**Kick-off: remote-control humanoid toy robot**

Our retail customers want an armoured robot figure for children of six and over, with a hand-held remote and a charging lead. We sell 100,000 sets a year. Our own lines assemble it with hand screwdrivers, and our repair bench must be able to open it.

**Play**
- It drives forwards and backwards at 0.15 m/s or more, turns on the spot and shows a walking step, on hard floors and flat mats.
- It talks, plays music and lights up. It obeys the remote from 4 m, and reacts to a hand waved at its left or right front.
- Head and arms are posed by hand and stay put: head 25° each way, arms to any angle fore and aft and 25° sideways, elbows 60°.

**Size and mass**
- Robot 300 mm tall, at most 260 mm wide with arms hanging and 110 mm deep.
- Remote within 140 × 60 × 35 mm.
- Robot, remote and lead together at most 700 g.

**Power**
- 3.7 V supply, about 2 W in play, one hour per charge.
- Charges from a USB-A port, 5 V and 500 mA.
- The remote takes household cells.

**Rough handling**
- 50 N at a foot, forwards, backwards or sideways, breaks nothing.
- 10 N at a hand, against any end stop, breaks nothing.
- It stands on a 5° slope, facing any way, with its arms down.

**Standards**
- EN 71-1 and IEC 62115. Battery compartments open only with a tool, and their screws stay with the covers.

Processes and suppliers are open.

---

**Walking without balancing**

A true biped has to carry its weight on one leg. At about 550 g the robot weighs 5.4 N, and with the legs 45 mm from the middle a hip must hold 5.4 × 45 = 243 mN·m sideways, besides swinging the leg. That means several strong geared joints and balance sensing.

I put powered wheels in the feet and leave hips and knees passive. Each foot has its own motor, so the robot drives, spins and, when the feet are pulsed in turn, steps. A rocker in the pelvis links the thighs: one leg goes back as the other comes forward. With 49 mm thighs swinging ±7°, a step is 2 × 49 × sin 7° = 12 mm.

**Keeping the sole flat**

If the leg were one rigid piece on a hip pivot, 7° of swing would tilt the foot, and over its 44.5 mm wheelbase one axle would lift 5.4 mm. A link behind each thigh therefore makes a parallelogram from hip to knee.

That link works hard. 50 N at floor level acts 101 mm below the knee, while the link pulls only 15 mm behind it, or 14.4 mm at the worst end of the swing: 50 × 101 / 14.4 = 350 N. The link bows 4.6 mm off its line of pull. As a bare 4.2 × 6 mm bar it would see about 105 MPa, too much for acetal. A 3 mm web across the bow brings that to about 33 MPa.

The link hangs on a peg of the hip block, 6.8 mm high and 8.4 mm from front to back. The load bends its root to about 90 MPa, which rules out ABS, so the block is PA6-GF30. The same block carries the thigh on a 12 mm hollow journal. 50 N sideways at the floor gives 50 × 150 / 144 mm³ = 52 MPa there. A circlip keeps the thigh on.

**A drive that fits an ankle**

A size 130 motor turns at 8,000 rpm under load. On 26 mm tyres the robot needs roughly 50:1. In two equal stages the last wheel would have about 64 teeth of module 0.5: its radius is 16 mm, and the axle is only 13 mm above the floor. Three stages, 9:36, 10:36 and 10:35, give 50.4:1 and 159 rpm, so 0.22 m/s.

| Torque at one driven axle | mN·m |
|---|---|
| Needed on a 5° slope: 5.4 N × sin 5° × 13 mm / 2 | 3 |
| Motor running: 0.6 × 50.4 × 70% | 21 |
| Tyres slip: 1.6 N × 0.9 × 13 mm | 19 |
| Motor at its 0.6 A limit | 63 |

At the limit the last gear pair carries about 7 N at its teeth, some 15 MPa in acetal. A jammed motor is held at 0.6 A and switched off after a second.

Each foot stands on two axles only, the driven one and a heel roller. A third would take an unknown share of the load; with two, the tyres keep about 60%. The gear case leans back 34° from the driven axle. Upright, the motor would come through the front of the ankle.

Gears and case are acetal, and the compound gears run on bought 2 mm pins. The 3 mm axle is cold headed from wire, which forms the collar that the gear is pressed against. The wheels have blind bores that bottom on the axle's ends, and this sets the track without a gauge.

**Joints that stay where a child puts them**

A plain friction joint at the shoulder would have to be stiff enough for the arm and would loosen with wear. A click joint holds by shape. An acetal leaf, 1.1 mm thick over a 23.6 mm span, rides on moulded teeth and is lifted 1 mm against about 9 N. The shoulder then holds about 90 mN·m against the arm's 24, and the elbow 70 against 13. The same leaf serves all four joints; the neck's has its ridge turned by 90°.

No wire enters the arms, so the shoulders click all round and have no stop to break. The neck carries wires and has stops at ±30°. A rubber ring squeezed by 20% holds the sideways lift at any angle, and pins in slots end its travel.

**Shells in halves**

Blow-moulded bodies would be light, but they cannot carry screw posts, bearings and leaf pockets. At 100,000 a year, injection-moulded halves pay for their tools and bring those features along. The shells are ABS, mostly 1.8 mm thick, with 1.5° of draft outside. Torso, head and arms split front and back with screws behind; the legs split left and right with screws on the inner sides. Posts end in spigots that locate the other half.

Most openings where core and cavity shut on each other lean 3°. Visor and waist lens are tinted polycarbonate, tyres TPE, and the remote's keypad is pressed silicone.

**One receiver, two jobs**

Radio would work round corners, but the hand-wave sensing needs infrared anyway. One receiver behind the visor hears both the remote and the reflections of two emitters. These stand in opaque tubes behind smoked chest plates, so that their light reaches the receiver only from outside.

**Power and leads**

A 550 mAh lithium-polymer cell lies behind a screwed cover in the back. The motors take 2 × 0.25 A, and lamps and electronics about 0.05 A: 550 / 550 gives one hour at 2 W. Charging at 0.3 A stays inside the port's limit.

Each motor's pair runs along the hip axis, where it twists instead of being sheared. The journal's 7.7 mm bore passes the finished plug, which measures 7.4 mm across its corners.

**Putting it together**

The drives, the inner thighs with their hip blocks and the trimmed shells come ready assembled from suppliers, the pelvis with its lamp cemented in. Boards, lamp and speaker come with their leads soldered, and the remote's board wired to the contacts in its bottom half. Our line builds the legs in their open outer halves, then arms and head. The trimmed front torso lies on its face and takes button, board, pelvis, legs, head and arms. The speaker's and cell's leads are 150 and 140 mm long, so the back can lie beside the open chest while they are plugged in. All 53 ordinary screws are the same 2.2 × 8 mm. The cell changes through its cover. The seven screws of the back, two of them under the cell, give access to the board and speaker and free head and limbs, which then open by their own screws.

**Check against the brief**

- Height 300 mm: met, 299 mm. Width: met, about 230 mm. Depth: met, about 94 mm.
- Remote: met, about 120 × 54 × 28 mm over emitter and keys.
- Mass: met by estimate, 625 g for the set.
- Speed: met, 0.22 m/s. Moves are timed, without encoders, so the robot will drift off a straight line.
- Turning and stepping: each foot has its own motor; to be tested.
- Speech, music and lights: met, with a voice chip, a 29 mm speaker and lamps in visor and waist.
- Assembly and repair: met, with groups bought ready assembled. The hips' circlips need pliers, pinions, axle gears and wheels are pressed on, a gear case opens only after a wheel is pulled off, and cemented trim stays on. All this pressing, clipping and cementing is therefore done by the suppliers, and our line only drives screws and puts or plugs parts in by hand. Our bench is not bound to screwdrivers, and can still open hips and drives with circlip pliers and a wheel puller.
- Floors: the gear cases clear the floor by 2 mm, enough for hard floors and flat mats; to be tested.
- Pose ranges: met, neck ±30°, lift 30°, elbow 70°, shoulder endless. Holding is met at the clicks, every 15° at neck and shoulders and 18° at the elbows, and **missed** between them. Before release we ask the buyer whether these steps will do; if not, friction joints that don't loosen with wear have to be worked out for neck, shoulders and elbows, and the model has none there. The rubber ring's grip over time is to be tested.
- Run time and 2 W: one hour by the sum above, which leaves out the speaker, with no reserve for loud music or an ageing cell; not shown, and to be tested. If play draws more than 0.55 A, the bay must take a larger cell.
- USB charging: met, 0.3 A. The remote runs on two AAA cells: met.
- Remote range and hand sensing: to be tested.
- Slope: by estimate it tips backwards over the rollers at 8° to 10°; to be tested, as is whether the gears keep it from rolling. The heel skids touch too late to catch it. Toe skids do catch it forwards. Sideways its feet reach at least 45 mm from the middle, against 26.5 mm behind the hips, so it tips later.
- 10 N at a hand: 10 × 130 / 11 = 118 N on the two lift pins, about 5 MPa in shear. Even if one pin takes it all, 1.2 mm from its rib, it bends at 118 × 1.2 / 6.3 = 22 MPa, against about 45 for ABS: met there. The other stops are to be tested.
- 50 N at a foot: forwards and backwards not yet shown. At the knee, half of the 350 N bends the outer 4.8 mm ABS post. Standing free, at least 3.8 mm from its root, it would see 175 × 3.8 / 10.8 = 62 MPa, against about 45 for ABS, and be good for some 35 N. Crossed ribs therefore tie it to the knee disc and leave at most 2.2 mm of it free: 175 × 2.2 / 10.5 = 37 MPa. A rib, 1.1 mm thick and 13.4 mm long, sees 175 × 5.6 / 33 = 30 MPa at its root. The hip's stop pin, at 50 × 49 / 10 = 245 N and about 38 MPa, has little in hand, and so have the knee's post and, once the nylon is moist, the link's peg, at 90 MPa against about 110 before any notch. All three are to be loaded on moulded samples before release, and thickened if they give. Sideways, the journal sees 52 MPa against the same 110; the ABS round the hip block is to be tested.
- Standards: both compartments need a screwdriver, and nylon washers keep their screws; the rest is to be tested.
- Tooling: the elbow forks, the helmet's ear holes, the armour's sockets for the shoulder stubs, the openings in the remote's battery bay, and those for the motor's lead in thigh, hip block and gear case shut at under 2°, and need hardened inserts.

design.py (build123d, millimetres) builds the pieces and their assembly, and ends with product, the parts list, where each made piece names the folder of its shop programs. Its other words: bodies: what moves as one, the first standing still; joins: how the copies of a body hold; joints: a tree, each at 0 in the pose drawn; stops: copies that meet at the end of a range; loops: pins that close a linkage; couples: gears, screws, belts and cables; followers: pushed along until they touch; rolls: how it runs on the floor; cables: drawn only; order: each copy with the way it comes from, and how far; show: about six seconds of the product at work; along: threaded on before the wire is fixed; beside: lies by the product; bends: pressed aside as the other moves; yearly: how many are made in a year; spec: the ratings, loads, sizes and flows of such a product; drives: what moves each axis. Part 1 of 4:

FILE: design.py
"""Remote-control humanoid toy robot, 300 mm tall, with its remote and charging lead."""

import math
from bisect import bisect
from functools import cache
from itertools import accumulate, combinations

from build123d import *


# ---------------------------------------------------------------- Moulding
WALL = 1.8
DRAFT = 1.5  # outer faces
SHUT_DRAFT = 3  # faces with an opening, where cavity and core shut on each other
RIB, RIB_DRAFT = 1.1, 0.7
FIT = 0.1  # a side, between mouldings that locate each other
PLAY = 0.15  # a side, in running fits
FLATTEST = 5  # armour facets meet at this angle or more
TALL = 60  # clears the deepest shell
# Bosses for 2.2 x 8 tapping screws, which take two diameters of full thread
POST_D, PILOT_D, PILOT_DEPTH, CLEAR_D, WELL_D, SPIGOT, SEAT = 4.4, 1.7, 7.3, 2.4, 4.8, 1.2, 2.7
WASHER_PILOT = 8.8  # a washer screw seats on the end of its post
KEEPER_D, KEEPER_THICK, KEEPER_ROOM = 4.6, 0.4, 0.5  # the washer under each battery door that keeps its screw
BOARD_THICK = 1.6  # circuit boards

# ---------------------------------------------------------------- Skeleton
HIP_HEIGHT, KNEE_HEIGHT, NECK_HEIGHT, SHOULDER_HEIGHT = 150, 101, 250, 227
LEG_X, HIP_AHEAD = 45, 7  # the legs' seams from the middle; the hips ahead of the torso's seam
LIFT_X, LIFT_ABOVE = 71.5, 4  # the arm's lift axis from the middle, and above the shoulder axis
UPPER_ARM, ARM_SPREAD = 38, 15
THIGH = HIP_HEIGHT - KNEE_HEIGHT
SHOULDER_Y = SHOULDER_HEIGHT - HIP_HEIGHT
BEND = {1: 54, -1: 18}
LIFT_RANGE, BEND_RANGE, NECK_RANGE, STRIDE = 30, 70, 30, 7  # the shoulders click all round, so no stop can be forced

# ---------------------------------------------------------------- Detents
# A tooth lifts the leaf's ridge by 1 against 9 N: the shoulder holds 90 mN m against the arm's 24, the elbow 70 against 13.
LEAF_LONG, LEAF_WIDE, LEAF_THICK, LEAF_SPAN, RIDGE_HIGH, RIDGE_LONG = 26, 10, 1.1, 23.6, 1.9, 4
TOOTH_DEPTH, LEAF_LIFT = 0.85, 0.9  # the leaf lies LEAF_LIFT off the teeth's tips
SHOULDER_TEETH, SHOULDER_WHEEL, SHOULDER_WHEEL_X = 24, 8.8, 37
STUB_X = SHOULDER_WHEEL_X + 3.5  # the wheel's outer face
ELBOW_TEETH, ELBOW_WHEEL = 20, 7.2
NECK_TEETH, NECK_WHEEL, NECK_WHEEL_Y = 24, 10, -10

# ---------------------------------------------------------------- Forms
# Every half shell lies on its seam at Z = 0 and leaves its mould along +Z.


def sin(degrees):
    return math.sin(math.radians(degrees))


def cos(degrees):
    return math.cos(math.radians(degrees))


def tan(degrees):
    return math.tan(math.radians(degrees))


def dot(a, b):
    return a[0] * b[0] + a[1] * b[1] + a[2] * b[2]


def cross(a, b):
    return a[1] * b[2] - a[2] * b[1], a[2] * b[0] - a[0] * b[2], a[0] * b[1] - a[1] * b[0]


def minus(a, b):
    return tuple(p - q for p, q in zip(a, b))


def flipped(points):
    return [(-p[0], *p[1:]) for p in reversed(points)]


def both(points):
    """The points and their mirror images across X = 0, in order round an outline."""
    return list(points) + [p for p in flipped(points) if p[0]]


def pair(outline):
    return [outline, flipped(outline)]


def oblong(x0, x1, y0, y1):
    return [(x0, y0), (x1, y0), (x1, y1), (x0, y1)]


def polar(radius, angle, centre=(0, 0)):
    return centre[0] + radius * cos(angle), centre[1] + radius * sin(angle)


def beside(path, by, closed):
    """The line that runs by to the right of path, with mitred corners."""
    count, line = len(path), []
    for k, p in enumerate(path):
        legs = [(path[j % count], path[(j + 1) % count]) for j in (k - 1, k) if closed or 0 <= j < count - 1]
        normals = [((b[1] - a[1]) / math.dist(a, b), (a[0] - b[0]) / math.dist(a, b)) for a, b in legs]
        (ux, uy), (vx, vy) = normals[0], normals[-1]
        reach = by / (1 + ux * vx + uy * vy)
        line.append((p[0] + (ux + vx) * reach, p[1] + (uy + vy) * reach))
    return line


def grown(outline, by):
    area = sum(a[0] * b[1] - a[1] * b[0] for a, b in zip(outline, outline[1:] + outline[:1]))
    return beside(outline if area > 0 else outline[::-1], by, True)


def stroke(path, width):
    """The outline of a rib or panel line along path."""
    return beside(path, width / 2, False) + beside(path, -width / 2, False)[::-1]


def solid_of(polygons):
    solid = Solid(Shell([Face(Wire.make_polygon(p)) for p in polygons]))
    return solid.fix()


def pad(outline, start, end, draft=0.0):
    """The outline extruded from Z = start to Z = end; draft narrows it on the way, and a negative one widens it."""
    near = [(*p, start) for p in grown(outline, 0)]
    far = [(*p, end) for p in grown(outline, -abs(end - start) * tan(draft))]
    return solid_of([near, far, *([near[k - 1], near[k], far[k], far[k - 1]] for k in range(len(near)))])


def turned(profile, at=(0, 0)):
    """The profile (radius, Z) revolved about the upright through at."""
    return Pos(*at) * Solid.revolve(Face(Wire.make_polygon([(r, 0, z) for r, z in profile])), 360, Axis.Z)


def peg(at, d, start, end, draft=0.0):
    """A round pin of diameter d at Z = start, drafted like a pad."""
    return turned([(0, start), (d / 2, start), (d / 2 - abs(end - start) * tan(draft), end), (0, end)], at)


def rod(d, a, b):
    return Solid.make_cylinder(d / 2, math.dist(a, b), Plane(a, z_dir=minus(b, a)))


def barrel(profile, axis, at=(0, 0), draft=RIB_DRAFT):
    """The upper half of the profile (place along the axis, radius) revolved about X or Y through at, its ends drafted."""
    first, last = sorted((profile[0][0], profile[-1][0]))
    way = math.copysign(0.1, profile[-1][0] - profile[0][0])
    points = [
        (profile[0][0] - way, 0), (profile[0][0] - way, profile[0][1]), *profile[1:-1], (profile[-1][0] + way, profile[-1][1]),
        (profile[-1][0] + way, 0),
    ]
    whole = Solid.revolve(Face(Wire.make_polygon([(a, r) if axis == Axis.X else (-r, a) for a, r in points])), 180, axis)
    return Pos(*at) * whole.intersect(
        pad(oblong(first, last, -30, 30) if axis == Axis.X else oblong(-30, 30, first, last), 0, 30, draft)
    ).solids()[0]


def facet_planes(corners, draft):
    """The planes of the armour that is stretched over these corners, with a drafted skirt down to the seam."""
    found, lean = [], sin(draft)
    for a, b, c in combinations(corners, 3):
        n = cross(minus(b, a), minus(c, a))
        if (size := math.hypot(*n)) > 1 and abs(n[2]) > lean * size:
            found.append((size, tuple(v / math.copysign(size, n[2]) for v in n), a))
    for a, b in combinations(corners, 2):
        dx, dy, dz = minus(b, a)
        if (run := math.hypot(dx, dy)) > abs(dz) / 4:
            for way in (1, -1):
                angle = math.atan2(dy, dx) + way * math.acos(-tan(draft) * dz / run)
                found.append((run * 10, (cos(draft) * math.cos(angle), cos(draft) * math.sin(angle), lean), a))
    outer = [(size, n) for size, n, a in found if all(dot(n, p) < dot(n, a) + 1e-6 for p in corners)]
    even, normals = all((-x, y, z) in corners for x, y, z in corners), []
    for size, n in sorted(outer, reverse=True):
        if even and abs(n[0]) < sin(FLATTEST / 2):
            n = (0, n[1] / math.hypot(*n[1:]), n[2] / math.hypot(*n[1:]))
        if all(dot(n, m) < cos(FLATTEST) for m in normals):
            normals += [n, (-n[0], *n[1:])] if even and n[0] else [n]
    return [(n, max(dot(n, p) for p in corners)) for n in normals]


def faceted(corners, wall=0.0, blend=0.0, draft=DRAFT):
    """A faceted body over the corners (X, Y, Z), its edges rounded by blend. With wall: the room inside it."""
    blend = max(blend - wall, 0)
    planes = [(n, d - wall - blend) for n, d in facet_planes(corners, draft)] + [((0, 0, -1), 1 if wall or blend else 0)]
    polygons = []
    for n, d in planes:
        sheet = Plane(Vector(n) * d, z_dir=n)
        polygon = [tuple(sheet.from_local_coords(p)) for p in oblong(-400, 400, -400, 400)]
        for m, e in planes:
            if m is not n:
                gaps, kept = [dot(m, p) - e for p in polygon], []
                for k, p in enumerate(polygon):
                    if gaps[k - 1] * gaps[k] < 0:
                        kept.append(tuple(u + (v - u) * gaps[k - 1] / (gaps[k - 1] - gaps[k]) for u, v in zip(polygon[k - 1], p)))
                    if gaps[k] <= 0:
                        kept.append(p)
                polygon = [p for k, p in enumerate(kept) if math.dist(p, kept[k - 1]) > 1e-6]
        if len(polygon) > 2:
            polygons.append(polygon)
    solid = solid_of(polygons)
    return solid.offset_3d(None, blend).intersect(pad(oblong(-300, 300, -300, 300), -1 if wall else 0, 100)).solids()[0] if blend else solid


def arch(y, x0, x1, high, full, foot, slope):
    """The section at Y = y: x0 to x1 wide on the seam. full: 2 is an ellipse, 6 nearly square."""
    half, rise = (x1 - x0) / 2, high - foot
    lean = min(slope * rise, 0.6 * half)
    turns = [(k * math.pi / 400, math.sin(k * math.pi / 400) ** (2 / full) if 0 < k < 400 else 0) for k in range(401)]
    fine = [
        (x0 + half + (half - lean * r) * math.copysign(abs(math.cos(t)) ** (2 / full), math.cos(t)), y, foot + rise * r) for t, r in turns
    ]
    run = [0, *accumulate(math.dist(a, b) for a, b in zip(fine, fine[1:]))]
    spots = [(bisect(run, s := run[-1] * k / 12) - 1, s) for k in range(1, 12)]
    points = [
        fine[0], *(tuple(u + (v - u) * (s - run[i]) / (run[i + 1] - run[i]) for u, v in zip(fine[i], fine[i + 1])) for i, s in spots),
        fine[-1],
    ]
    ways = [Vector(-lean, 0, way * rise).normalized() * (run[-1] / 12) for way in (1, -1)]
    curve = Edge.make_spline([Vector(p) for p in points], ways, parameters=list(range(13)), scale=False)
    return Wire([curve, Edge.make_line(fine[-1], fine[0])])


def swelling(rows, wall=0.0, crown=0, sections=12):
    """A smooth body lofted through rows (Y, X from, X to, height, fullness), its last crown millimetres domed. With wall: the room inside it."""
    if wall:
        near = [(rows[max(k - 1, 0)], rows[min(k + 1, len(rows) - 1)]) for k in range(len(rows))]
        rows = [
            (r[0], *(r[i] + way * wall * math.hypot(1, (b[i] - a[i]) / (b[0] - a[0])) for i, way in ((1, 1), (2, -1), (3, -1))), r[4])
            for r, (a, b) in zip(rows, near)
        ]
        rows = [(rows[0][0] + wall, *rows[0][1:]), *rows[1:-1], (rows[-1][0] - wall, *rows[-1][1:])]
    if crown:
        y, x0, x1, high, full = rows[-1]
        shares = (1, 0.99, 0.97, 0.93, 0.87, 0.8, 0.7, 0.6, 0.5, 0.4, 0.3, 0.2, 0.1)
        rows = rows[:-1] + [
            (y - (crown - wall) * (1 - math.sqrt(1 - f * f)), (x0 + x1 - (x1 - x0) * f) / 2, (x0 + x1 + (x1 - x0) * f) / 2, high * f, full)
            for f in shares
        ]
    steps = [math.hypot(b[0] - a[0], max(abs(v - u) for u, v in zip(a[1:4], b[1:4]))) for a, b in zip(rows, rows[1:])]
    rates = [[(v - u) / h for u, v in zip(a, b)] for a, b, h in zip(rows, rows[1:], steps)]
    slopes = [rates[0], *([2 * p * q / (p + q) if p * q > 0 else 0 for p, q in zip(a, b)] for a, b in zip(rates, rates[1:])), rates[-1]]
    count, even = 18 if crown else sections, []
    for i in range(count):
        s, k = i * sum(steps) / (count - 1), 0
        while k < len(steps) - 1 and s > steps[k]:
            s, k = s - steps[k], k + 1
        t, h = s / steps[k], steps[k]
        even.append(
            [
                (1 + 2 * t) * (1 - t) ** 2 * a + t * (1 - t) ** 2 * h * p + t * t * (3 - 2 * t) * b + t * t * (t - 1) * h * q
                for a, b, p, q in zip(rows[k], rows[k + 1], slopes[k], slopes[k + 1])
            ]
        )
    near = [(even[max(k - 1, 0)], even[min(k + 1, count - 1)]) for k in range(count)]
    steep = [min(math.hypot(1, max(abs(b[1] - a[1]), abs(b[2] - a[2])) / (b[0] - a[0])), 4) for a, b in near]
    return Solid.make_loft([arch(*r, -1 if wall else 0, tan(DRAFT) * s) for r, s in zip(even, steep)])


def on_seam(outline):
    return [(*p, 0) for p in outline]


def within(body, outline, wall=0.0, draft=DRAFT):
    """The part of a body inside a drafted outline."""
    return body.intersect(pad(grown(outline, -wall), -1 if wall else 0, TALL, draft)).solids()[0]


def even_rows(*rows):
    """Rows for a body that is symmetric about X = 0, from (Y, half width, height, fullness)."""
    return [(y, -half, half, high, full) for y, half, high, full in rows]


def above(z):
    return pad(oblong(-100, 100, -100, 150), z, 2 * TALL)


def sides(solid):
    return [solid, solid.mirror(Plane.YZ)]


def star(count, root, tip):
    """Detent teeth, with a notch at the top."""
    return [polar(tip if k % 2 else root, 90 + 180 * k / count) for k in range(2 * count)]


def arc_slot(radius, first, last, width, centre=(0, 0)):
    with BuildSketch() as slot:
        SlotArc(Edge.make_circle(radius, Plane((*centre, 0)), first, last), width)
    return slot.sketch


# ---------------------------------------------------------------- Features


def cut(*tools):
    add(list(tools), mode=Mode.SUBTRACT)


def column(shape, start=-5):
    """An outline, or a circle (X, Y, diameter), extruded through a half shell."""
    return pad(shape, start, TALL) if isinstance(shape, list) else peg(shape[:2], shape[2], start, TALL)


def emboss(surface, height, *shapes):
    """Raises panels on the surface."""
    add([s for shape in shapes for s in (Pos(Z=height) * surface).intersect(column(shape)).solids()])


def engrave(surface, depth, *shapes):
    """Sinks panels and lines into the surface."""
    cut(*(max(column(shape).cut(Pos(Z=-depth) * surface).solids(), key=lambda s: s.bounding_box().max.Z) for shape in shapes))


def hollow(room, *standing):
    """Hollows a shell, and leaves its bosses and ribs standing in the room."""
    bodies = room if isinstance(room, list) else [room]
    cut(*(Part() + bodies - list(standing) if standing else Part() + bodies).solids())


def rib(path, foot=0.0, thick=RIB):
    return pad(stroke(path, thick), foot, TALL, -RIB_DRAFT)


def block(outline, foot=0.0):
    return pad(outline, foot, TALL, -RIB_DRAFT)


def notch(outline, depth):
    """An opening in the rim, or a pocket, that the core forms."""
    return pad(grown(outline, 3 * tan(RIB_DRAFT)), -3, depth, RIB_DRAFT)


def dish(at, d, depth):
    """A round pocket with a bevelled floor, that the core forms."""
    return turned([(0, -1), (d / 2 + depth * tan(RIB_DRAFT), -1), (d / 2, depth - 1), (d / 2 - 1, depth), (0, depth)], at)


def posts(points, foot=0.0):
    return [peg(p, POST_D, foot, TALL, -RIB_DRAFT) for p in points]


def pilot_holes(points, foot=0.0, depth=PILOT_DEPTH):
    cut(
        *(
            turned(
                [
                    (0, foot - 1), (PILOT_D / 2 + 0.3, foot - 1), (PILOT_D / 2 + 0.3, foot), (PILOT_D / 2 + 0.03, foot + 0.3),
                    (PILOT_D / 2 + 0.03 - depth * tan(RIB_DRAFT), foot + depth), (0, foot + depth),
                ],
                p,
            )
            for p in points
        )
    )


def spigots(points):
    """The tips of the screw posts, which locate the other half, and their pilot holes."""
    add([turned([(0, -SPIGOT), (POST_D / 2 - 0.3, -SPIGOT), (POST_D / 2, 0.3 - SPIGOT), (POST_D / 2, 0), (0, 0)], p) for p in points])
    pilot_holes(points, -SPIGOT)


def wells(points):
    return [peg(p, WELL_D, SEAT, TALL + 1, -RIB_DRAFT) for p in points]


def well_bosses(points):
    return [peg(p, WELL_D + 2 * RIB, 0, TALL, -RIB_DRAFT) for p in points]


def screw_seats(points):
    """Under each well: the cup for the other half's spigot and the screw's clearance hole."""
    cup = POST_D / 2 + FIT
    cut(
        *(
            turned(
                [
                    (0, -1), (cup + 0.3, -1), (cup + 0.3, 0), (cup, 0.3), (cup, SPIGOT), (CLEAR_D / 2, SPIGOT), (CLEAR_D / 2, SEAT),
                    (0, SEAT),
                ],
                p,
            )
            for p in points
        )
    )


def fastened(points, threaded):
    """Finishes a half's screw bosses: the half with the posts takes the thread, the other the heads."""
    (spigots if threaded else screw_seats)(points)


def bosses(points, threaded):
    return posts(points) if threaded else well_bosses(points)


def twin(piece):
    """The same piece for the other side of the robot."""
    with BuildPart() as other:
        add(piece)
        mirror(about=Plane.YZ, mode=Mode.REPLACE)
    return other.part


# ---------------------------------------------------------------- Torso
# X to the robot's left, Y up from the hip axis, Z out of the seam
CHEST_RIM = [(37.5, 26), (45, 35.5), (50, 50), (52, 72), (49.5, 99), (43, 101.5), (20, 104)]
FLANK_RIM = [(51, 74), (53.5, 45), (48, 34), (38, 42), (38, 66)]
BELLY_EDGE = [(13, 18), *CHEST_RIM[:2]]
BELLY_ROOM = both([*BELLY_EDGE, (45, 45)])  # what the pelvis leaves free
# Belly and chest are one swelling, which the slope from the shoulders cuts off in a curved crease
CHEST_ROWS = even_rows(
    (14, 35, 31.5, 2.3), (26, 40.5, 35, 2.1), (35, 46.5, 37.7, 2), (45, 51, 40.7, 2.1), (55, 53, 43, 2.4), (65, 54, 45, 2.7),
    (80, 54, 44, 2.7), (108, 52.5, 36, 2.7),
)
SLOPE_ROWS = even_rows(
    (8, 85, 56, 2.6), (44, 85, 54, 2.6), (62, 85, 44.5, 2.6), (72, 85, 37.5, 2.6), (84, 85, 29.3, 2.6), (95, 85, 21, 2.6),
    (101, 85, 13, 2.6), (106, 85, 4, 2.6),
)
BREAST = both([(14.5, 68, 46.5), (15.5, 64.5, 44.5), (17.5, 63.5, 40), (20, 73.5, 42), (41, 83, 27.5), (43, 81, 25), (20, 87, 26)])
BREAST_SLOT = both([(13.5, 69), (11.5, 72.5)])
FLANK = on_seam(FLANK_RIM) + [(47.2, 34.6, 14), (41.5, 55, 32), (47, 63, 29), (52.6, 46, 13), (38.5, 50, 28), (38.5, 65, 30)]
BELLY_PANEL, CHEST_SLOT = both([(12, 19.5), (14.5, 33), (16, 40), (6, 44)]), [(35, 61), (37.5, 58), (44, 67), (43, 72.5)]
# Belt, hips and crotch are one swelling in each half, with a flat and a slope cut away for each thigh
WAIST_RIM = [(-30, 18.5), (-22, 23), (-16, 28.5), (-9, 34), (2, 36), (16, 37.3), (27, 37.5), (39, 37)]  # Y, half width
WAIST_FORM = {  # height, fullness
    True: [(13, 2.6), (22.5, 2.6), (28.5, 2.7), (33, 3), (34.5, 2.8), (31, 2.7), (29.5, 2.7), (29, 2.7)],
    False: [(9, 2.8), (17, 2.8), (20.5, 2.8), (23.5, 2.7), (26.5, 2.5), (28, 2.3), (26.5, 2.3), (19, 2.3)],
}
WAIST_EDGE = [(30, -26.5), (30, 11.5), (45, 21.5), (45, 38.5)]
BELT = both([(17, 7), (27, 13), (35, 17.5), (35, 30)])
STRAP, STRAP_SLOT, HIP_LINE = oblong(5.5, 14.5, -25.5, -13), oblong(8.5, 11.5, -21, -15), [(24.5, 8), (24.5, -7), (18.5, -12.5)]
TAIL_STRAP = [(7, -22), (18, -22), (19.5, -10), (13, -10), (7, -14)]
BACK_ROWS = even_rows(
    (23, 37, 17, 2), (36, 47, 22, 2.3), (48, 55, 25.5, 3.1), (64, 56, 28, 3.6), (80, 56, 28, 3.6), (92, 55, 23.5, 3.6),
    (100, 54, 15, 3.6), (107, 53, 6, 3.6),
)
BACK_FLANK = on_seam(FLANK_RIM) + [(47.5, 36, 8), (47, 62, 20), (51.5, 48, 9), (39, 46, 21), (38, 66, 24)]
SPINE = both([(8, 60, 27), (16, 73, 27), (12, 95, 21), (7, 63, 30), (12.5, 73, 30.5), (9.5, 88, 29), (14, 100, 14)])
DECK, COVER_PROUD = 17, 2.5  # the battery cover's seat, and how far the cover stands out of the waist
COVER, COVER_BEVEL, COVER_BLEND = [(3.5, -14), (26.5, 2), (28.5, 11), (37, 17.5), (37, 35)], 10, 2
COVER_SEAT = both([*COVER[:2], (38, 10), (38, COVER[-1][1] + 0.4)])  # it runs out at the hips, and clears the cover's gate
SHOULDER_BOSS = [(47.5, 14.7), (51.5, 14.5), (54, 11)]  # X, radius
NECK_COLLAR = [(84, 20), (104.6, 17)]  # Y, radius
PELVIS_FACE, PLINTH = 33, [(12.5, 22), (18.5, 10), (6, -14.5)]
TORSO_SCREWS = both([(41, 95), (44, 57)])
PELVIS_SCREWS = [(0, -19), (12, 11), (-12, 11)]  # the upper two lie under the cell
BUTTON, BUTTON_Y, BUTTON_STOP, BUTTON_FACE = both([(4.5, 45), (6.5, 50), (7, 64)]), 55, 38, 47.5
JACK_Y, JACK_NOSE, PINHOLE = 29, 5, (-10, 29, 1.5)
RIB_PANEL = [(17.5, 34), (28.5, 41.5), (34, 36.5), (38.5, 43), (37.5, 50.5), (19, 38.5)]
BELLY_LINE, RIVET = [(15.5, 24), (33, 31.5)], (37, 34, 2.5)
COLLAR_PEGS, VENT_PEGS = [(21, 92), (9.6, 84.2)], [(33, 91.5), (36, 87.5)]
PLATE_PEGS, WAIST_PEGS = [(13, 54), (25, 53)], [(6, 12.5), (-6, 12.5), (0, -11)]
TRIM_PEG = 2.4
SPEAKER_SLOTS = [o for y in (72, 81) for o in pair(oblong(8, 9.4, y, y + 5))] + pair(oblong(1.5, 6.5, 65.5, 67))
# Inside
BOARD_Z, BOARD_SCREWS = 25.6, both([(15, 38), (17, 72)])
LEAD_PORT, LEAD_WAY, LEAD_WAY_HIGH = oblong(-13, 13, 17, 23), oblong(-10, 10, 16, 22), 12  # for the leads to the pelvis
STUB_INNER, STUB_OUTER, NECK_D = 13, 12, 18  # journals
BEAMS, BEAM_TUBE, BEAM_Z = both([(19, 52)]), 4.2, 33.6  # a gesture emitter stands in an opaque tube behind each chest plate
HIP_PLATE, HIP_PLATE_SPAN = oblong(25.2, 27.6, -9.6, 9.6), (22.6, 12.6)  # in front of the seam and behind it
HIP_WINDOW, HIP_WINDOW_SPAN, HIP_LIP = 7.8, (21, 11.4), 2.5
ROCKER_AT, ROCKER_Z, LAMP_AT = (0, 0), 22, (0, -5.6)
SPEAKER_AT, SPEAKER_D, SPEAKER_Z, SPEAKER_DEEP = (0, 76), 29, 21, 5
CLAMP_SCREWS, CLAMP_THICK, SPEAKER_PAD = both([(19.5, 76)]), 1.6, 2
CLAMP_Z = SPEAKER_Z - SPEAKER_DEEP - 0.7 * SPEAKER_PAD  # the foam is squeezed 30%
CELL_SIZE, CELL_Y, BAY_FLOOR, CELL_PAD = (37, 20, 8), 12, 13, 3  # 802035, 2 longer for its protection board
BAY = [(-18.9, 1.6), (18.9, 1.6), (18.9, 22.4), (22.5, 22.4), (22.5, 32), (5.5, 32), (5.5, 22.4), (-18.9, 22.4)]
BAY_SOCKET, BAY_SOCKET_SIZE, BAY_WALL = (14, 27.2), (10, 5.8), 1.6  # the cell's socket is latched in a window of the bay's floor
COVER_SCREW, COVER_PEGS = (0, 26.5), both([(4.5, -4)])


def shoulder_bosses():
    return sides(barrel(SHOULDER_BOSS, Axis.X, (0, SHOULDER_Y), SHUT_DRAFT))


def neck_collar():
    return barrel(NECK_COLLAR, Axis.Y, draft=SHUT_DRAFT)


def collar_room():
    (y0, r0), (y1, r1) = NECK_COLLAR
    return barrel([(y0 + 4, r0 - WALL - 0.6), (y1 - WALL, r1 - WALL)], Axis.Y, draft=SHUT_DRAFT)


def shoulder_ribs():
    """The stub's inner bearing and thrust pad, which carry the detent leaf as well."""
    inner, outer = SHOULDER_WHEEL_X - LEAF_SPAN / 2, SHOULDER_WHEEL_X + LEAF_SPAN / 2
    ribs = [block(oblong(x0, x1, SHOULDER_Y - 9, SHOULDER_Y + 13)) for x0, x1 in ((inner - 2.3, inner), (outer, outer + 4))]
    return [r for one in ribs for r in sides(one)]


def leaf_pocket(x, y):
    """For a detent leaf that lies across the seam, its underside at y."""
    return notch(oblong(x - LEAF_LONG / 2 - FIT, x + LEAF_LONG / 2 + FIT, y - 0.2, y + LEAF_THICK + 0.05), LEAF_WIDE / 2)


def shoulder_and_neck_bores():
    for way in (1, -1):
        cut(
            rod(STUB_INNER + 2 * PLAY, (way * 22.4, SHOULDER_Y, 0), (way * 30, SHOULDER_Y, 0)),
            rod(STUB_OUTER + 2 * PLAY, (way * 45, SHOULDER_Y, 0), (way * 56, SHOULDER_Y, 0)),
            leaf_pocket(way * SHOULDER_WHEEL_X, SHOULDER_Y + SHOULDER_WHEEL + LEAF_LIFT),
        )
    cut(
        *sides(barrel([(44, 8.1), (SHOULDER_WHEEL_X + LEAF_SPAN / 2 + 0.02, 8.1)], Axis.X, (0, SHOULDER_Y))),
        rod(NECK_D + 2 * PLAY, (0, 100, 0), (0, 110, 0)),
    )


def hip_channels():
    """They grip the upper and the lower edge of each hip block's plate."""
    inner, top = HIP_PLATE[0][0] - HIP_LIP, HIP_PLATE[2][1] + HIP_LIP
    return [b for way in (1, -1) for b in sides(block(oblong(inner, 31, way * (HIP_WINDOW - 0.3), way * top)))]


def hip_pockets(front):
    k = 0 if front else 1
    cut(*sides(notch(grown(HIP_PLATE, FIT), HIP_PLATE_SPAN[k] + FIT)))
    cut(*sides(notch(oblong(26.5, 33, -HIP_WINDOW, HIP_WINDOW), HIP_WINDOW_SPAN[k])))


def peg_holes(points):
    cut(*(column((*p, TRIM_PEG + 0.1), 12) for p in points))


@cache
def chest_body(wall=0.0):
    swell = swelling(CHEST_ROWS, wall, sections=16).intersect(swelling(SLOPE_ROWS, wall, sections=24)).solids()[0]
    return within(swell, both(BELLY_EDGE[:1] + CHEST_RIM), wall)


@cache
def waist_body(front, wall=0.0):
    rows = even_rows(*((*rim, *form) for rim, form in zip(WAIST_RIM, WAIST_FORM[front])))
    return within(swelling(rows, wall, sections=16), both(WAIST_EDGE), wall, SHUT_DRAFT)


@cache
def torso_front_skin():
    with BuildPart() as skin:
        chest = chest_body()
        add(chest)
        emboss(chest, 0.7, BELLY_PANEL)
        engrave(chest, 0.3, both([(12, 26), (13, 32)]))
        engrave(chest, 0.9, PINHOLE, *pair(RIB_PANEL), *pair(stroke(BELLY_LINE, 1.4)), *both([RIVET]))
        engrave(chest, 1.2, *pair(CHEST_SLOT))
        add([faceted(BREAST, blend=1), *sides(faceted(FLANK, blend=1)), *shoulder_bosses(), neck_collar()])
        engrave(faceted(BREAST), 1.2, BREAST_SLOT)
        add(pad(LEAD_PORT, 0, LEAD_WAY_HIGH + 3, SHUT_DRAFT + 1))
    return skin.part


def make_torso_front():
    with BuildPart() as torso:
        add(torso_front_skin())
        leaf_y = NECK_HEIGHT - HIP_HEIGHT + NECK_WHEEL_Y
        hollow(
            [chest_body(WALL), faceted(BREAST, WALL + 0.4), *sides(faceted(FLANK, WALL)), collar_room()],
            *posts(TORSO_SCREWS), *posts(BOARD_SCREWS, BOARD_Z), *shoulder_ribs(), block(grown(BUTTON, 1.5), BUTTON_STOP),
            *(peg(p, BEAM_TUBE + 2 * RIB, BOARD_Z + 0.3, TALL, -RIB_DRAFT) for p in BEAMS),
            *sides(
                block(
                    oblong(LEAF_SPAN / 2, LEAF_LONG / 2 + 1.6, leaf_y - LEAF_WIDE / 2 - 1.4, leaf_y + LEAF_WIDE / 2 + 1.4),
                    NECK_WHEEL - 0.5,
                )
            ),
        )
        shoulder_and_neck_bores()
        cut(
            notch(
                oblong(-LEAF_LONG / 2 - 0.25, LEAF_LONG / 2 + 0.25, leaf_y - LEAF_WIDE / 2 - 0.25, leaf_y + LEAF_WIDE / 2 + 0.25),
                NECK_WHEEL + LEAF_LIFT + LEAF_THICK,
            )
        )
        cut(pad(grown(BUTTON, 0.3), BUTTON_STOP - 1, TALL, RIB_DRAFT), column((0, JACK_Y, JACK_NOSE + 0.3), 25))
        cut(*(peg(p, BEAM_TUBE + 0.2, BOARD_Z, TALL, RIB_DRAFT) for p in BEAMS))
        cut(notch(LEAD_WAY, LEAD_WAY_HIGH))
        peg_holes(both(COLLAR_PEGS + VENT_PEGS + PLATE_PEGS))
        spigots(TORSO_SCREWS)
        pilot_holes(BOARD_SCREWS, BOARD_Z)
    return torso.part


@cache
def torso_back_skin():
    with BuildPart() as skin:
        back, spine, waist = swelling(BACK_ROWS), faceted(SPINE), waist_body(False)
        add(within(back, both(CHEST_RIM)))
        emboss(back, 1.5, *pair([(15, 74), (39, 62), (47, 64), (46.5, 88), (35, 91), (27, 97), (13, 87)]), both([(35, 44), (12, 58)]))
        engrave(back, 0.6, *pair([(17, 66), (18.5, 63), (33, 51), (34, 54)]))
        add([*sides(faceted(BACK_FLANK)), spine, waist, *shoulder_bosses(), neck_collar()])
        engrave(spine, 0.7, both([(4, 89), (8, 93.5)]))
        engrave(back, 0.5, oblong(-9, 9, 96.5, 98.5))
        emboss(waist, 1.3, *pair(TAIL_STRAP))
        engrave(Pos(Z=1.3) * waist, 0.7, *(o for x in (9.5, 13.5) for o in pair(oblong(x, x + 2, -20.5, -14.5))))
        cut(pad(grown(COVER_SEAT, 2 * FIT), DECK, TALL, -RIB_DRAFT))
        cut(
            pad(BAY, BAY_FLOOR, TALL, -RIB_DRAFT), *wells(TORSO_SCREWS + PELVIS_SCREWS),
            peg(COVER_SCREW, PILOT_D, DECK - PILOT_DEPTH, TALL),
        )
    return skin.part


def make_torso_back():
    with BuildPart() as torso:
        add(torso_back_skin())
        hollow(
            [
                within(swelling(BACK_ROWS, WALL), both(CHEST_RIM), WALL), *sides(faceted(BACK_FLANK, WALL)),
                faceted(SPINE, WALL), waist_body(False, WALL), collar_room(),
            ],
            block(grown(COVER_SEAT, WALL), DECK - WALL), block(grown(BAY, 1.4), BAY_FLOOR - BAY_WALL),
            *well_bosses(TORSO_SCREWS + PELVIS_SCREWS), *shoulder_ribs(), *hip_channels(),
            *posts([COVER_SCREW], DECK - PILOT_DEPTH - 1.2), rib([(0, 23), COVER_SCREW], DECK - PILOT_DEPTH - 1, 2.6),
            *posts(CLAMP_SCREWS, CLAMP_Z),
            Pos(*SPEAKER_AT) * turned(
                [
                    (SPEAKER_D / 2 + FIT, SPEAKER_Z - 2.5), (SPEAKER_D / 2 + 1.4, SPEAKER_Z - 2.5), (SPEAKER_D / 2 + 1.6, 35),
                    (SPEAKER_D / 2 - 1.3, 35), (SPEAKER_D / 2 - 1, SPEAKER_Z), (SPEAKER_D / 2 + FIT, SPEAKER_Z),
                ]
            ),
            *sides(block(oblong(8.05, 16, 95.3, 97.7), 7)),  # the neck's stops
        )
        shoulder_and_neck_bores()
        hip_pockets(False)
        x, y = (size / 2 + FIT for size in BAY_SOCKET_SIZE)
        cut(*(column(slot, SPEAKER_Z + 1) for slot in SPEAKER_SLOTS), Pos(*BAY_SOCKET) * pad(oblong(-x, x, -y, y), 5, BAY_FLOOR + 1))
        peg_holes(COVER_PEGS)
        screw_seats(TORSO_SCREWS + PELVIS_SCREWS)
        pilot_holes(CLAMP_SCREWS, CLAMP_Z)
    return torso.part


def plinth(wall=0.0):
    """The flat seat of the waist plate."""
    return faceted(both([(x, y, PELVIS_FACE) for x, y in PLINTH] + [(x + 3, y - 2, PELVIS_FACE - 5) for x, y in PLINTH]), wall)


@cache
def pelvis_skin():
    with BuildPart() as skin:
        waist = waist_body(True)
        add(waist)
        emboss(waist, 1.2, BELT, *pair(STRAP))
        engrave(waist, 0.1, *pair(STRAP_SLOT))
        engrave(waist, 0.7, *pair(stroke(HIP_LINE, 1.2)), *((x, -4, 2.6) for x in (-21, 21)))
        add(plinth())
        cut(above(PELVIS_FACE), pad(grown(BELLY_ROOM, -3), -1, TALL, -SHUT_DRAFT))
    return skin.part


def make_pelvis():
    with BuildPart() as pelvis:
        add(pelvis_skin())
        hollow(
            [waist_body(True, WALL), plinth(WALL)], above(PELVIS_FACE - WALL), *posts(PELVIS_SCREWS), *hip_channels(),
            *posts([ROCKER_AT], ROCKER_Z - 4.2),
            *(rib([polar(1, a, ROCKER_AT), polar(3.6, a, ROCKER_AT)], ROCKER_Z + 0.1) for a in (0, 90, 180)),
        )
        hip_pockets(True)
        cut(pad(grown(BELLY_ROOM, 2 * FIT), -1, TALL, DRAFT))
        cut(column((*LAMP_AT, 3.1), 25))
        peg_holes(WAIST_PEGS)
        spigots(PELVIS_SCREWS)
        pilot_holes([ROCKER_AT], ROCKER_Z - 4.2, WASHER_PILOT)
    return pelvis.part


def cover_body(wall=0.0):
    """The waist's own swelling, standing proud inside a shield's outline with bevelled edges."""
    swell = Pos(Z=COVER_PROUD - DECK) * waist_body(False, wall)
    return swell.intersect(pad(grown(both(COVER), -wall), -1 if wall else 0, 15, COVER_BEVEL)).solids()[0]


@cache
def battery_cover_skin():
    with BuildPart() as skin:
        shield = cover_body()
        add(shield)
        dome = skin.faces().filter_by(GeomType.PLANE, reverse=True).sort_by(SortBy.AREA)[-1]
        fillet([edge for edge in dome.edges() if edge.bounding_box().max.Z > 1], COVER_BLEND)
        engrave(shield, 0.6, stroke([(-27, 28.5), (-9, 16), (9, 16), (27, 28.5)], 1), both([(4, 21), (8, 31)]))
        cut(peg(COVER_SCREW, WELL_D, WALL, TALL, -RIB_DRAFT))
    return skin.part


def make_battery_cover():
    with BuildPart() as cover:
        add(battery_cover_skin())
        hollow(
            cover_body(WALL), *well_bosses([COVER_SCREW]), *posts(COVER_PEGS),
            *(rib([(x, 5), (x, 19)], BAY_FLOOR + CELL_SIZE[2] + CELL_PAD * 2 / 3 - DECK) for x in (-6, 0, 6)),
        )
        add([peg(p, TRIM_PEG, -2.5, 0) for p in COVER_PEGS])
        cut(column((*COVER_SCREW, CLEAR_D)), peg(COVER_SCREW, KEEPER_D + 2 * PLAY, -1, KEEPER_ROOM))
    return cover.part


def make_speaker_clamp():
    with BuildPart() as clamp:
        with BuildSketch():
            SlotCenterToCenter(2 * CLAMP_SCREWS[0][0], 6)
            Circle(7)
            with Locations(*((x, 0) for x, _ in CLAMP_SCREWS)):
                Circle(CLEAR_D / 2, mode=Mode.SUBTRACT)
        extrude(amount=CLAMP_THICK)
    return clamp.part


# Trim, on the left side
COLLAR = [
    [
        (20, 101.6, 15.6), (28, 101.6, 15.2), (20, 99, 20), (27.5, 98, 20), (17, 92.5, 26), (25, 87.5, 30), (23, 97, 22.5),
        (21, 90.5, 29.8), (18, 88, 29.5),
    ],
    [(18, 92.5, 26.2), (24.5, 87.5, 30.2), (5.5, 86, 32.3), (7.5, 80.5, 36.8), (20, 89.5, 31), (8, 83, 36.5)],
]
VENT, VENT_HIGH = [(28, 84.5), (41, 84.5), (38.5, 94.5), (30, 94.5)], 2.6
CHEST_PLATE = [
    [(8.5, 48, 45), (8.5, 61, 46), (18, 58.5, 46), (17.5, 41, 43), (17.5, 55.5, 47), (9, 58, 46.8)],
    [(16.5, 58.4, 45.9), (29, 61, 41.5), (32.5, 51, 37), (16.8, 41.6, 43), (17, 55.4, 46.9), (28, 57.5, 42.4)],
]
WAIST_PLATE = both(
    on_seam([(12, 17.6), (18, 10), (5.5, -14)]) + [(11.5, 17.4, 4), (17, 10, 3), (5, -13.5, 6), (8, 12, 9), (13, 7, 9), (4, -10.5, 9)]
)
LENS, LENS_Z, LENS_FLANGE = both([(3, -8), (10, 5.5), (7, 8.5), (0, 5)]), 6, 1.2
GLUE_LINE = 0.04


def trim(skin, pegs):
    """A trim that lies on the chest, with pegs through it and a blunt edge on the shoulder."""
    with BuildPart() as piece:
        add(skin)
        chest = Pos(Z=GLUE_LINE) * chest_body()
        cut(chest, faceted(BREAST, -GLUE_LINE), pad(oblong(0, 60, 30, 110), -1, 11))
        add([s for p in pegs for s in (Pos(Z=0.5) * chest).intersect(column((*p, TRIM_PEG))).solids()[0].cut(Pos(Z=-3) * chest).solids()])
    return piece.part


@cache
def collar_skin():
    return Part() + [faceted(c) for c in COLLAR]


@cache
def vent_skin():
    with BuildPart() as skin:
        top = Pos(Z=VENT_HIGH) * swelling(SLOPE_ROWS, sections=24)
        add(top.intersect(column(VENT, 0)))
        engrave(top, 0.8, *(oblong(30.8, 37.8, y, y + 1) for y in (86.5, 89.2, 91.9)))
    return skin.part


@cache
def chest_plate_skin():
    return Part() + [faceted(c) for c in CHEST_PLATE]


@cache
def make_collar_left():
    return trim(collar_skin(), COLLAR_PEGS)


@cache
def make_vent_left():
    return trim(vent_skin(), VENT_PEGS)


@cache
def make_chest_plate_left():
    return trim(chest_plate_skin(), PLATE_PEGS)


@cache
def waist_plate_skin():
    return faceted(WAIST_PLATE)


def make_waist_plate():
    with BuildPart() as plate:
        add(waist_plate_skin())
        hollow(faceted(WAIST_PLATE, 1.5), *(peg(p, 3.4, 0, TALL, -RIB_DRAFT) for p in WAIST_PEGS), block(grown(LENS, 2.6), LENS_Z))
        cut(column(LENS, LENS_Z - 1))
        add([peg(p, TRIM_PEG, -2.5, 0) for p in WAIST_PEGS])
    return plate.part


def make_waist_lens():
    with BuildPart() as lens:
        add(pad(grown(LENS, 0.6), -LENS_FLANGE, 0).cut(column((*WAIST_PEGS[2], 4.4))))
        add(pad(grown(LENS, -FIT), 0, 2))
        grid = [pad(stroke([(x - way * 12, -18), (x + way * 12, 18)], 0.5), 1.7, 3) for x in range(-12, 13, 3) for way in (1, -1)]
        cut(*((Part() + grid) & pad(grown(LENS, -0.8), 0, 4)).solids())
    return lens.part


SWITCH_HIGH, SWITCH_TRAVEL = 4.7, 1  # 1TS009A, two terminals, 5 high with 1.3 of travel; the button holds it in by 0.3


@cache
def power_button_skin():
    with BuildPart() as skin:
        outline = [(x, y - BUTTON_Y) for x, y in BUTTON]
        add(pad(grown(outline, 1.3), 0, 1.2))
        add(pad(outline, 1.2, BUTTON_FACE - BUTTON_STOP + 1.2, 1))
        fillet(skin.edges().group_by(Axis.Z)[-1], 1.2)
    return skin.part


def make_power_button():
    with BuildPart() as button:
        add(power_button_skin())
        room = pad(grown([(x, y - BUTTON_Y) for x, y in BUTTON], -1.4), -1, BUTTON_FACE - BUTTON_STOP - 0.4, 1)
        hollow(room.fillet(0.8, room.edges() - room.edges().group_by(Axis.Z)[0]))
        add(peg((0, 0), 3.8, BOARD_Z + SWITCH_HIGH - BUTTON_STOP + 1.2, BUTTON_FACE - BUTTON_STOP, -RIB_DRAFT))
    return button.part


def detent(turn):
    """A leaf whose ridge lies along the teeth."""
    with BuildPart() as leaf:
        with BuildSketch():
            RectangleRounded(LEAF_LONG, LEAF_WIDE, 0.5)
        extrude(amount=LEAF_THICK)
        add(Rot(0, 0, turn) * pad(oblong(-RIDGE_LONG / 2 - 0.9, RIDGE_LONG / 2 + 0.9, -1.1, 1.1), 0, -RIDGE_HIGH, 25))
    return leaf.part


def make_detent_leaf():
    return detent(0)


def make_neck_leaf():
    return detent(90)


# ---------------------------------------------------------------- Head
# Y up from the foot of the neck
HELMET = {
    True: [(3, -18.3, 18.3, 17, 2.6), (14, -20.3, 20.3, 20, 2.6), (24, -21, 21, 23, 2.6), (49, -21, 21, 24, 2.5)],
    False: [(3, -18.3, 18.3, 19, 2.5), (14, -20.3, 20.3, 23.5, 2.5), (24, -21, 21, 25, 2.4), (49, -21, 21, 25, 2.3)],
}
CROWN, JAW = 19, 7.5
MASK = both([(18.5, 20.5, 8), (17.5, 7.2, 8), (15.5, 20.5, 18), (10, 6.5, 24), (9, 20.5, 25), (0, 20.5, 28), (0, 6.5, 29.5), (15, 7, 17)])
VISOR, VISOR_SUNK = both([(0, 22.8), (3, 22.8), (4, 21.2), (14.5, 21.2), (16, 29), (9, 31.5), (0, 32)]), 1.6
BROW = both([(0, 32.4), (9, 31.9), (16.4, 29.4), (18, 28), (17.5, 32.5), (10, 35.5), (4.5, 36), (4, 46)])
EAR_Y, EAR_SEAT, EAR_D, EAR_NECK, EAR_NECK_LONG = 25, 21.4, 17, 7, 2.9
NECK, NECK_FLANGE = [(4.9, 16.3), (10, 16.8)], [(0.4, 11.5), (2.4, 11.5)]  # Y, radius
HELMET_SCREWS = [(0, 12.2), (4, 42)]
VISOR_Z, VISOR_FLANGE, VISOR_SCREWS = 11, 1.2, [(-7, 35.5), (7, 17.8)]


def helmet_body(front, wall=0.0):
    return within(swelling(HELMET[front], wall, CROWN), oblong(-30, 30, JAW, 60), wall)


def helmet_screws(front):
    return HELMET_SCREWS if front else flipped(HELMET_SCREWS)


@cache
def helmet_skin(front):
    with BuildPart() as skin:
        dome = helmet_body(front)
        add(dome)
        if front:
            mask = faceted(MASK)
            emboss(dome, 1.8, BROW)
            engrave(dome, 0.6, *pair(stroke([(10.5, 37), (9, 44)], 1)))
            add(mask)
            emboss(mask, 1.3, both([(4, 7.5), (6.5, 12), (4, 16)]))
            engrave(mask, 0.6, *(o for y in (10, 12.5, 15, 17.5) for o in pair(oblong(11, 14.5, y, y + 1))))
            sector = [p for p in star(NECK_TEETH, NECK_WHEEL - TOOTH_DEPTH, NECK_WHEEL) if p[1] > NECK_WHEEL * cos(50)]
            add(Pos(Y=NECK_WHEEL_Y) * Rot(90, 0, 0) * pad(sorted(sector) + [(5, 3), (-5, 3)], -2.5, 2.5))
        else:
            engrave(dome, 0.6, *pair(stroke([(9.5, 11), (9.5, 43)], 1)))
            add(pad(oblong(-2.3, 2.3, -5.5, -1.5), 0, 12.3, DRAFT))  # stop lug
        add(
            [
                barrel(NECK, Axis.Y), barrel([(NECK_WHEEL_Y - 3.5, NECK_D / 2), (6, NECK_D / 2)], Axis.Y, draft=SHUT_DRAFT),
                barrel(NECK_FLANGE, Axis.Y), *sides(barrel([(18, 7.5), (EAR_SEAT, 7.5)], Axis.X, (0, EAR_Y))),
            ]
        )
        if not front:
            cut(*wells(helmet_screws(front)))
    return skin.part


def helmet(front):
    with BuildPart() as shell:
        add(helmet_skin(front))
        room = [
            helmet_body(front, WALL), barrel([(NECK[0][0] + WALL, 14.3), (12, 14.6)], Axis.Y),
            rod(NECK_D - 2 * WALL, (0, -20, 0), (0, 8, 0)),
        ]
        hollow(
            room + [faceted(MASK, WALL)] * front, *bosses(helmet_screws(front), front), *posts(VISOR_SCREWS * front, VISOR_Z),
            *(rib([(x - 3.4, y), (x + 3.4, y)], VISOR_Z + VISOR_FLANGE) for x, y in VISOR_SCREWS * front),
        )
        cut(rod(EAR_NECK + 2 * FIT, (-25, EAR_Y, 0), (25, EAR_Y, 0)))
        if front:
            cut(pad(grown(VISOR, 0.25), VISOR_Z - 1, TALL, RIB_DRAFT))
            pilot_holes(VISOR_SCREWS, VISOR_Z)
        fastened(helmet_screws(front), front)
    return shell.part


def make_helmet_front():
    return helmet(True)


def make_helmet_back():
    return helmet(False)


@cache
def visor_skin():
    with BuildPart() as skin:
        add((Pos(Z=-VISOR_SUNK - VISOR_Z) * helmet_body(True)).intersect(pad(grown(VISOR, 0.05), 0, 30, RIB_DRAFT)))
        with BuildSketch():
            with Locations((0, 26.8)):
                RectangleRounded(21.4, 24.4, 2)
        extrude(amount=VISOR_FLANGE)
    return skin.part


def make_visor():
    with BuildPart() as visor:
        add(visor_skin())
        hollow((Pos(Z=-VISOR_SUNK - VISOR_Z - 1.8) * helmet_body(True)).intersect(pad(grown(VISOR, -1.15), -1, 30, RIB_DRAFT)).solids())
        cut(*(column((*p, POST_D + 2 * FIT)) for p in VISOR_SCREWS))
    return visor.part


def make_ear_cap():
    with BuildPart() as ear:
        with BuildSketch(Plane.XZ):
            Polygon(
                (0, -4.4), (5, -4.4), (5, -EAR_NECK_LONG), (EAR_NECK / 2, -EAR_NECK_LONG), (EAR_NECK / 2, 0), (EAR_D / 2, 0),
                (EAR_D / 2 - 0.2, 1.6), (6.3, 3.2), (4.8, 3.2), (4.5, 2.6), (3.3, 2.6), (3, 3.3), (0, 3.3), align=None,
            )
        revolve(axis=Axis.Z)
        cut(peg((0, 0), 4, -4.4, 0, 1))
    return ear.part


# ---------------------------------------------------------------- Arms
# The left side's halves: X outward, Y up; armour and upper arm from the lift axis, forearm and shield from the elbow axis
HOOD = on_seam([(-17, -5), (-17, 10), (-11, 21), (2, 22.5), (12, 20), (19.5, 14.5), (24, 8.5), (9, -5)]) + [
    (-16.5, -4, 17), (-16, 9, 16), (-9, 17, 15), (2, 18, 15), (12, 15.5, 16.5), (23.2, 8.5, 17.5), (8.5, -4, 19.5), (2, 7, 20),
    (-8, -4, 20), (2, 22, 8), (12, 19.5, 8), (18.5, 14.2, 8),
]
PEAK = on_seam([(-16.5, 6), (-15.5, 23), (-12.5, 26.5), (-8, 26), (0, 16)]) + [
    (-15, 22.5, 8), (-9, 24.5, 8), (-15, 7, 18), (-6, 9, 20), (-3, 16, 17),
]
GUARD = on_seam([(-16.9, 0), (-16.9, -11), (-8, -17.5), (9, -17.5), (18, -10), (19, -4), (15, -1.5)]) + [
    (-16.3, -1, 16.5), (-16.3, -10.5, 16), (-7.5, -16.8, 16), (8.5, -16.8, 16), (17.3, -9.7, 16), (18.3, -4.3, 16), (14.5, -2.3, 16.5),
    (-12, -8, 17.6), (-6, -13, 17.6), (7, -13, 17.6), (14, -7, 17.6),
]
ARMHOLE = on_seam([(12, 21), (30, 21), (30, -22), (-13.6, -22), (-13.6, -8), (0, 8)]) + [
    (17, 17, 8.5), (29.5, 17, 8.5), (21, 10, 12.3), (29.5, 10, 12.3), (29.5, -21.5, 13.5), (-13.2, -21.5, 13.5), (-13.2, -8, 13.5),
    (29.5, 2, 13.5), (0, 2, 13.5),
]
BADGE = [
    (0, 17), (9.3, 17), (9, 21), (8, 22), (6.3, 22), (6.2, 21.4), (5.1, 21.4), (5, 22), (3.6, 22), (3.5, 21.4), (2.5, 21.4), (2.4, 22.3),
    (0, 22.3),
]
ARMOUR_SCREWS = [(0, 0), (-10.5, 21)]
ARM_DEPTH = 13
DRUM = [(0, 0), (19.3, 0), (19, 5), (17.3, 10), (14.5, ARM_DEPTH), (0, ARM_DEPTH)]
DRUM_ROOM = [(0, -1), (17.6, -1), (17.2, 4.6), (15.7, 9), (13.7, ARM_DEPTH - WALL), (0, ARM_DEPTH - WALL)]
DRUM_OUTLINE = [(-8, -14), (25, -14), (25, 25), (15, 25), (-6, 9), (-8.5, 2)]
BICEPS_RIM = [(-15.8, -35), (15.8, -35), (15.8, -10), (-5, -5), (-15.8, -17.5)]

BICEPS_TOP = [(15.5, -10.5, 8), (-5, -5.5, 8), (-15.5, -17.5, 8), (11, -11, 12.6), (-4, -8, 12.6), (-11, -18, 12.6)]
BICEPS = {
    True: on_seam(BICEPS_RIM) + BICEPS_TOP + [(15.5, -29.5, 8), (-15.5, -29.5, 8), (11, -26.5, 12.6), (-11, -26.5, 12.6)],
    False: on_seam(BICEPS_RIM) + BICEPS_TOP + [(15.5, -34.7, 8), (-15.5, -34.7, 8), (11, -34.6, 12.6), (-11, -34.6, 12.6)],
}
ARM_TAB = [(13, -12.5, 11), (13, -17, 11), (22, -13.5, 9), (24.5, -15.5, 8), (22, -17.3, 9)]
FORK_GAP, KNUCKLE_GROOVE, KNUCKLE_GROOVE_D = 9, (3.1, 5.5), 11.4  # two grooves part the knuckle into three toothed ribs
FORK_EAR = [(FORK_GAP, 6.5), (15.5, 6.5), (17, 4.5)]
FOREARM = [(-68, -10, 8, 10, 3), (-44, -12.5, 12, 13.3, 3), (-22, -14.3, 13, 14.8, 3), (-8, -15, 13, 14.3, 3), (8, -14, 12.5, 13, 3)]
WRIST, FOREARM_TOP = -64, {True: -7.4, False: 3.5}
HAND = [(-9.5, -59, 9), (8.5, -59, 9), (-3, -62.5, 13.5), (6.5, -62.5, 13.5), (6, -79, 13.8), (-1, -82.5, 13.8), (-7.5, -77, 13.8), (0, -73, 15.5)]
THUMB = [(-8, -61, 12), (3, -62, 14), (2, -68, 17), (-6, -65, 18.3), (-16.5, -70.5, 17.5), (-11.5, -79, 17.5), (-9, -71, 19.5)]
HAND_BLEND, THUMB_BLEND, THUMB_Z = 2.4, 3.4, 9  # the thumb stands free above THUMB_Z
UNDER_THUMB = [(-20, -60), (-10.9, -60), (-10.4, -64.2), (-9.4, -64.2), (-7.9, -76.5), (-7.9, -82), (-20, -82)]
PALM = [(-8.7, -63), (-7, -77)]
FINGER_STEM, FINGER_HEAD, FINGER_HEAD_Y = (-2.7, 1.5), 1.7, (-70.5, -73.5)  # its T head hangs behind two jaws in the hand
FINGER = [(3.5, -78), (2.7, -87), (-14, -95), (-20, -82), (-14.3, -79.5), (-11.3, -85.5), (-3.8, -81), (-3.5, -78)]
FINGER_PITCH, FINGER_GAP, FINGER_BLEND = 6, 1.1, 1.8
FINGER_WIDE = 4 * FINGER_PITCH - FINGER_GAP
FINGER_GAPS = [(8, -81.5), (-0.5, -81.5), (-2, -83), (-12.5, -88.7), (-15.3, -83.3), (-25, -83.3), (-25, -120), (8, -120)]  # under their web
BAND = on_seam([(-16.8, -44), (-16.8, -22), (14, -9), (18, -10), (18, -44)]) + [
    (-16.4, -43, 11), (-16.4, -23, 11), (-11, -43, 17), (-11, -23, 17.3), (13.6, -12.5, 18), (13.2, -43, 17.7), (17.3, -13.5, 16.6),
    (17, -43, 16.6),
]
BUCKLE = [(-15.2, -39, 9), (-15.2, -24, 9), (-19.5, -37.5, 7.5), (-19.5, -25.5, 7.5)]
BLADE_TOP = on_seam([(26.3, -14), (24.8, -38), (21.8, -46), (11, -46), (13.5, -9), (19.5, 1), (22, 1)]) + [
    (25.9, -14, 8), (24.5, -38, 8), (21, 0.5, 10), (13.8, -11, 19), (13, -44, 19.5), (20, -15, 16), (19, -40, 16.5),
]
BLADE_TIP = on_seam([(24.5, -37), (15.5, -68), (10.5, -79), (6.8, -79), (9, -58), (11.5, -37)]) + [
    (24.2, -38, 7.8), (15.2, -68, 7), (10, -78.5, 7), (7.5, -77, 12), (12.5, -39, 19), (10.5, -66, 15), (18.5, -40, 16.3),
]
FOREARM_SCREWS, SHIELD_SCREWS = [(-1, -59), (3, -27)], [(20.5, -19)]
# Inside
ARM_SCREWS, SHIELD_PEG = [(9.5, -9), (-7, -20.5)], (-2, -38)
LIFT_PIN, LIFT_PIN_D, LIFT_PIN_ANGLE = 11, 4, 40
RING_BORE, RING_CORD, RING_GAP = 10, 2.5, 2  # the friction ring is squeezed 20%
STUB_KEY, STUB_FLANGE, SOCKET_WALL = 8, 14, (-17, -13.6)
STUB_HEAD = LIFT_X + SOCKET_WALL[1] + PLAY - STUB_X  # from the toothed wheel to the flange inside the armour
TRUNNION, TANG, TANG_NECK, TANG_END = 5, 5, 9, 15.5


@cache
def armour_skin(front):
    with BuildPart() as skin:
        if front:
            guard, peak = faceted(GUARD), faceted(PEAK)
            add([faceted(HOOD, blend=2.2), peak, guard, turned(BADGE)])
            engrave(guard, 0.6, *((*polar(13, a), 2.4) for a in (-30, -70, -110, -150)))
            engrave(faceted(HOOD), 0.6, stroke([(10.5, 2), (17.5, 9), (11, 14), (1.5, 16)], 1))
            engrave(peak, 0.6, stroke([(-12.5, 10), (-11.5, 14), (-8.5, 14), (-7, 11)], 1))
        else:
            add(armour_skin(True))
            cut(*wells(ARMOUR_SCREWS))
    return skin.part


def armour(front):
    with BuildPart() as shell:
        add(armour_skin(front))
        ring, seat = (RING_BORE + RING_CORD) / 2, ARM_DEPTH + (RING_GAP - 0.5) * front
        standing = [
            turned([(ring - 0.8, seat), (ring + 0.8, seat), (ring + 1, 25), (ring - 1, 25)]),
            block(oblong(SOCKET_WALL[0], SOCKET_WALL[1] - 0.1, -11, 3)),
        ]
        if front:
            standing += [rib([polar(ring, a), polar(-ring, a)], seat + 0.1) for a in (0, 90)]  # they stiffen the pivot post
        pin = polar(LIFT_PIN, angle := LIFT_PIN_ANGLE + ARM_SPREAD)  # ends the lift; a rib stays it
        standing += [
            peg(pin, LIFT_PIN_D, ARM_DEPTH - WALL, TALL, -RIB_DRAFT),
            rib([polar(4.5, angle + 90, pin), polar(4.5, angle - 90, pin)], ARM_DEPTH + 0.3, 1.6),
        ]
        guard = [(x, y + 4 * (x < 0 and y > -2), z) for x, y, z in GUARD]
        hollow(
            [faceted(c, WALL) for c in (HOOD, PEAK, guard)] + [
                faceted(ARMHOLE), peg((0, 0), 14.8, -1, 19.6, 1), peg((0, 0), 16.4, -1, 14.6, 1),
            ],
            *bosses(ARMOUR_SCREWS, front), *standing,
        )
        cut(Pos(-16, -LIFT_ABOVE) * Rot(45, 0, 0) * Solid.make_box(8, key := STUB_KEY + FIT, key, Plane((-4, -key / 2, -key / 2))))
        fastened(ARMOUR_SCREWS, front)
    return shell.part


def make_shoulder_stub():
    """Z runs outward from the toothed wheel's outer face."""
    x = STUB_X
    inner, outer = SHOULDER_WHEEL_X - LEAF_SPAN / 2 + 0.25 - x, SHOULDER_WHEEL_X + LEAF_SPAN / 2 - 0.25 - x
    key = LIFT_X + SOCKET_WALL[0] - PLAY - x
    with BuildPart() as stub:
        with BuildSketch(Plane.XZ):
            Polygon(
                (0, inner - 2.8), (STUB_INNER / 2 - 0.4, inner - 2.8), (STUB_INNER / 2, inner - 2.4), (STUB_INNER / 2, inner), (7.7, inner),
                (7.85, -7), (7.85, 0), (7.7, outer), (STUB_OUTER / 2, outer + 0.05), (STUB_OUTER / 2, key - 0.05), (0, key), align=None,
            )
        revolve(axis=Axis.Z)
        with BuildSketch():
            Polygon(*star(SHOULDER_TEETH, SHOULDER_WHEEL - TOOTH_DEPTH, SHOULDER_WHEEL), align=None)
        extrude(amount=-7)
        half = STUB_KEY / 2
        add(pad(both([(half - 0.06, -half), (half, 0), (half - 0.06, half)]), key - 1, STUB_HEAD))
        with BuildSketch(Plane.XY.offset(STUB_HEAD)):
            Circle(STUB_FLANGE / 2)
        extrude(amount=1.8)
        cut(turned([(0, -20), (5.1, -20), (4.7, 6), (2.6, 9), (2.4, 22), (0, 22)]))
    return stub.part


@cache
def upper_arm_skin(front):
    with BuildPart() as skin:
        biceps = faceted(BICEPS[front])
        add([within(turned(DRUM), DRUM_OUTLINE), biceps, faceted(ARM_TAB), *sides(barrel(FORK_EAR, Axis.X, (0, -UPPER_ARM)))])
        engrave(biceps, 0.5, *(oblong(-10, 10, y, y + 1) for y in ((-22, -25) if front else (-26, -29, -32))))
        if front:
            cut(peg((0, 0), RING_BORE + 2 * RING_CORD + 0.6, ARM_DEPTH - 0.5, TALL))
        else:
            cut(*wells(ARM_SCREWS))
    return skin.part
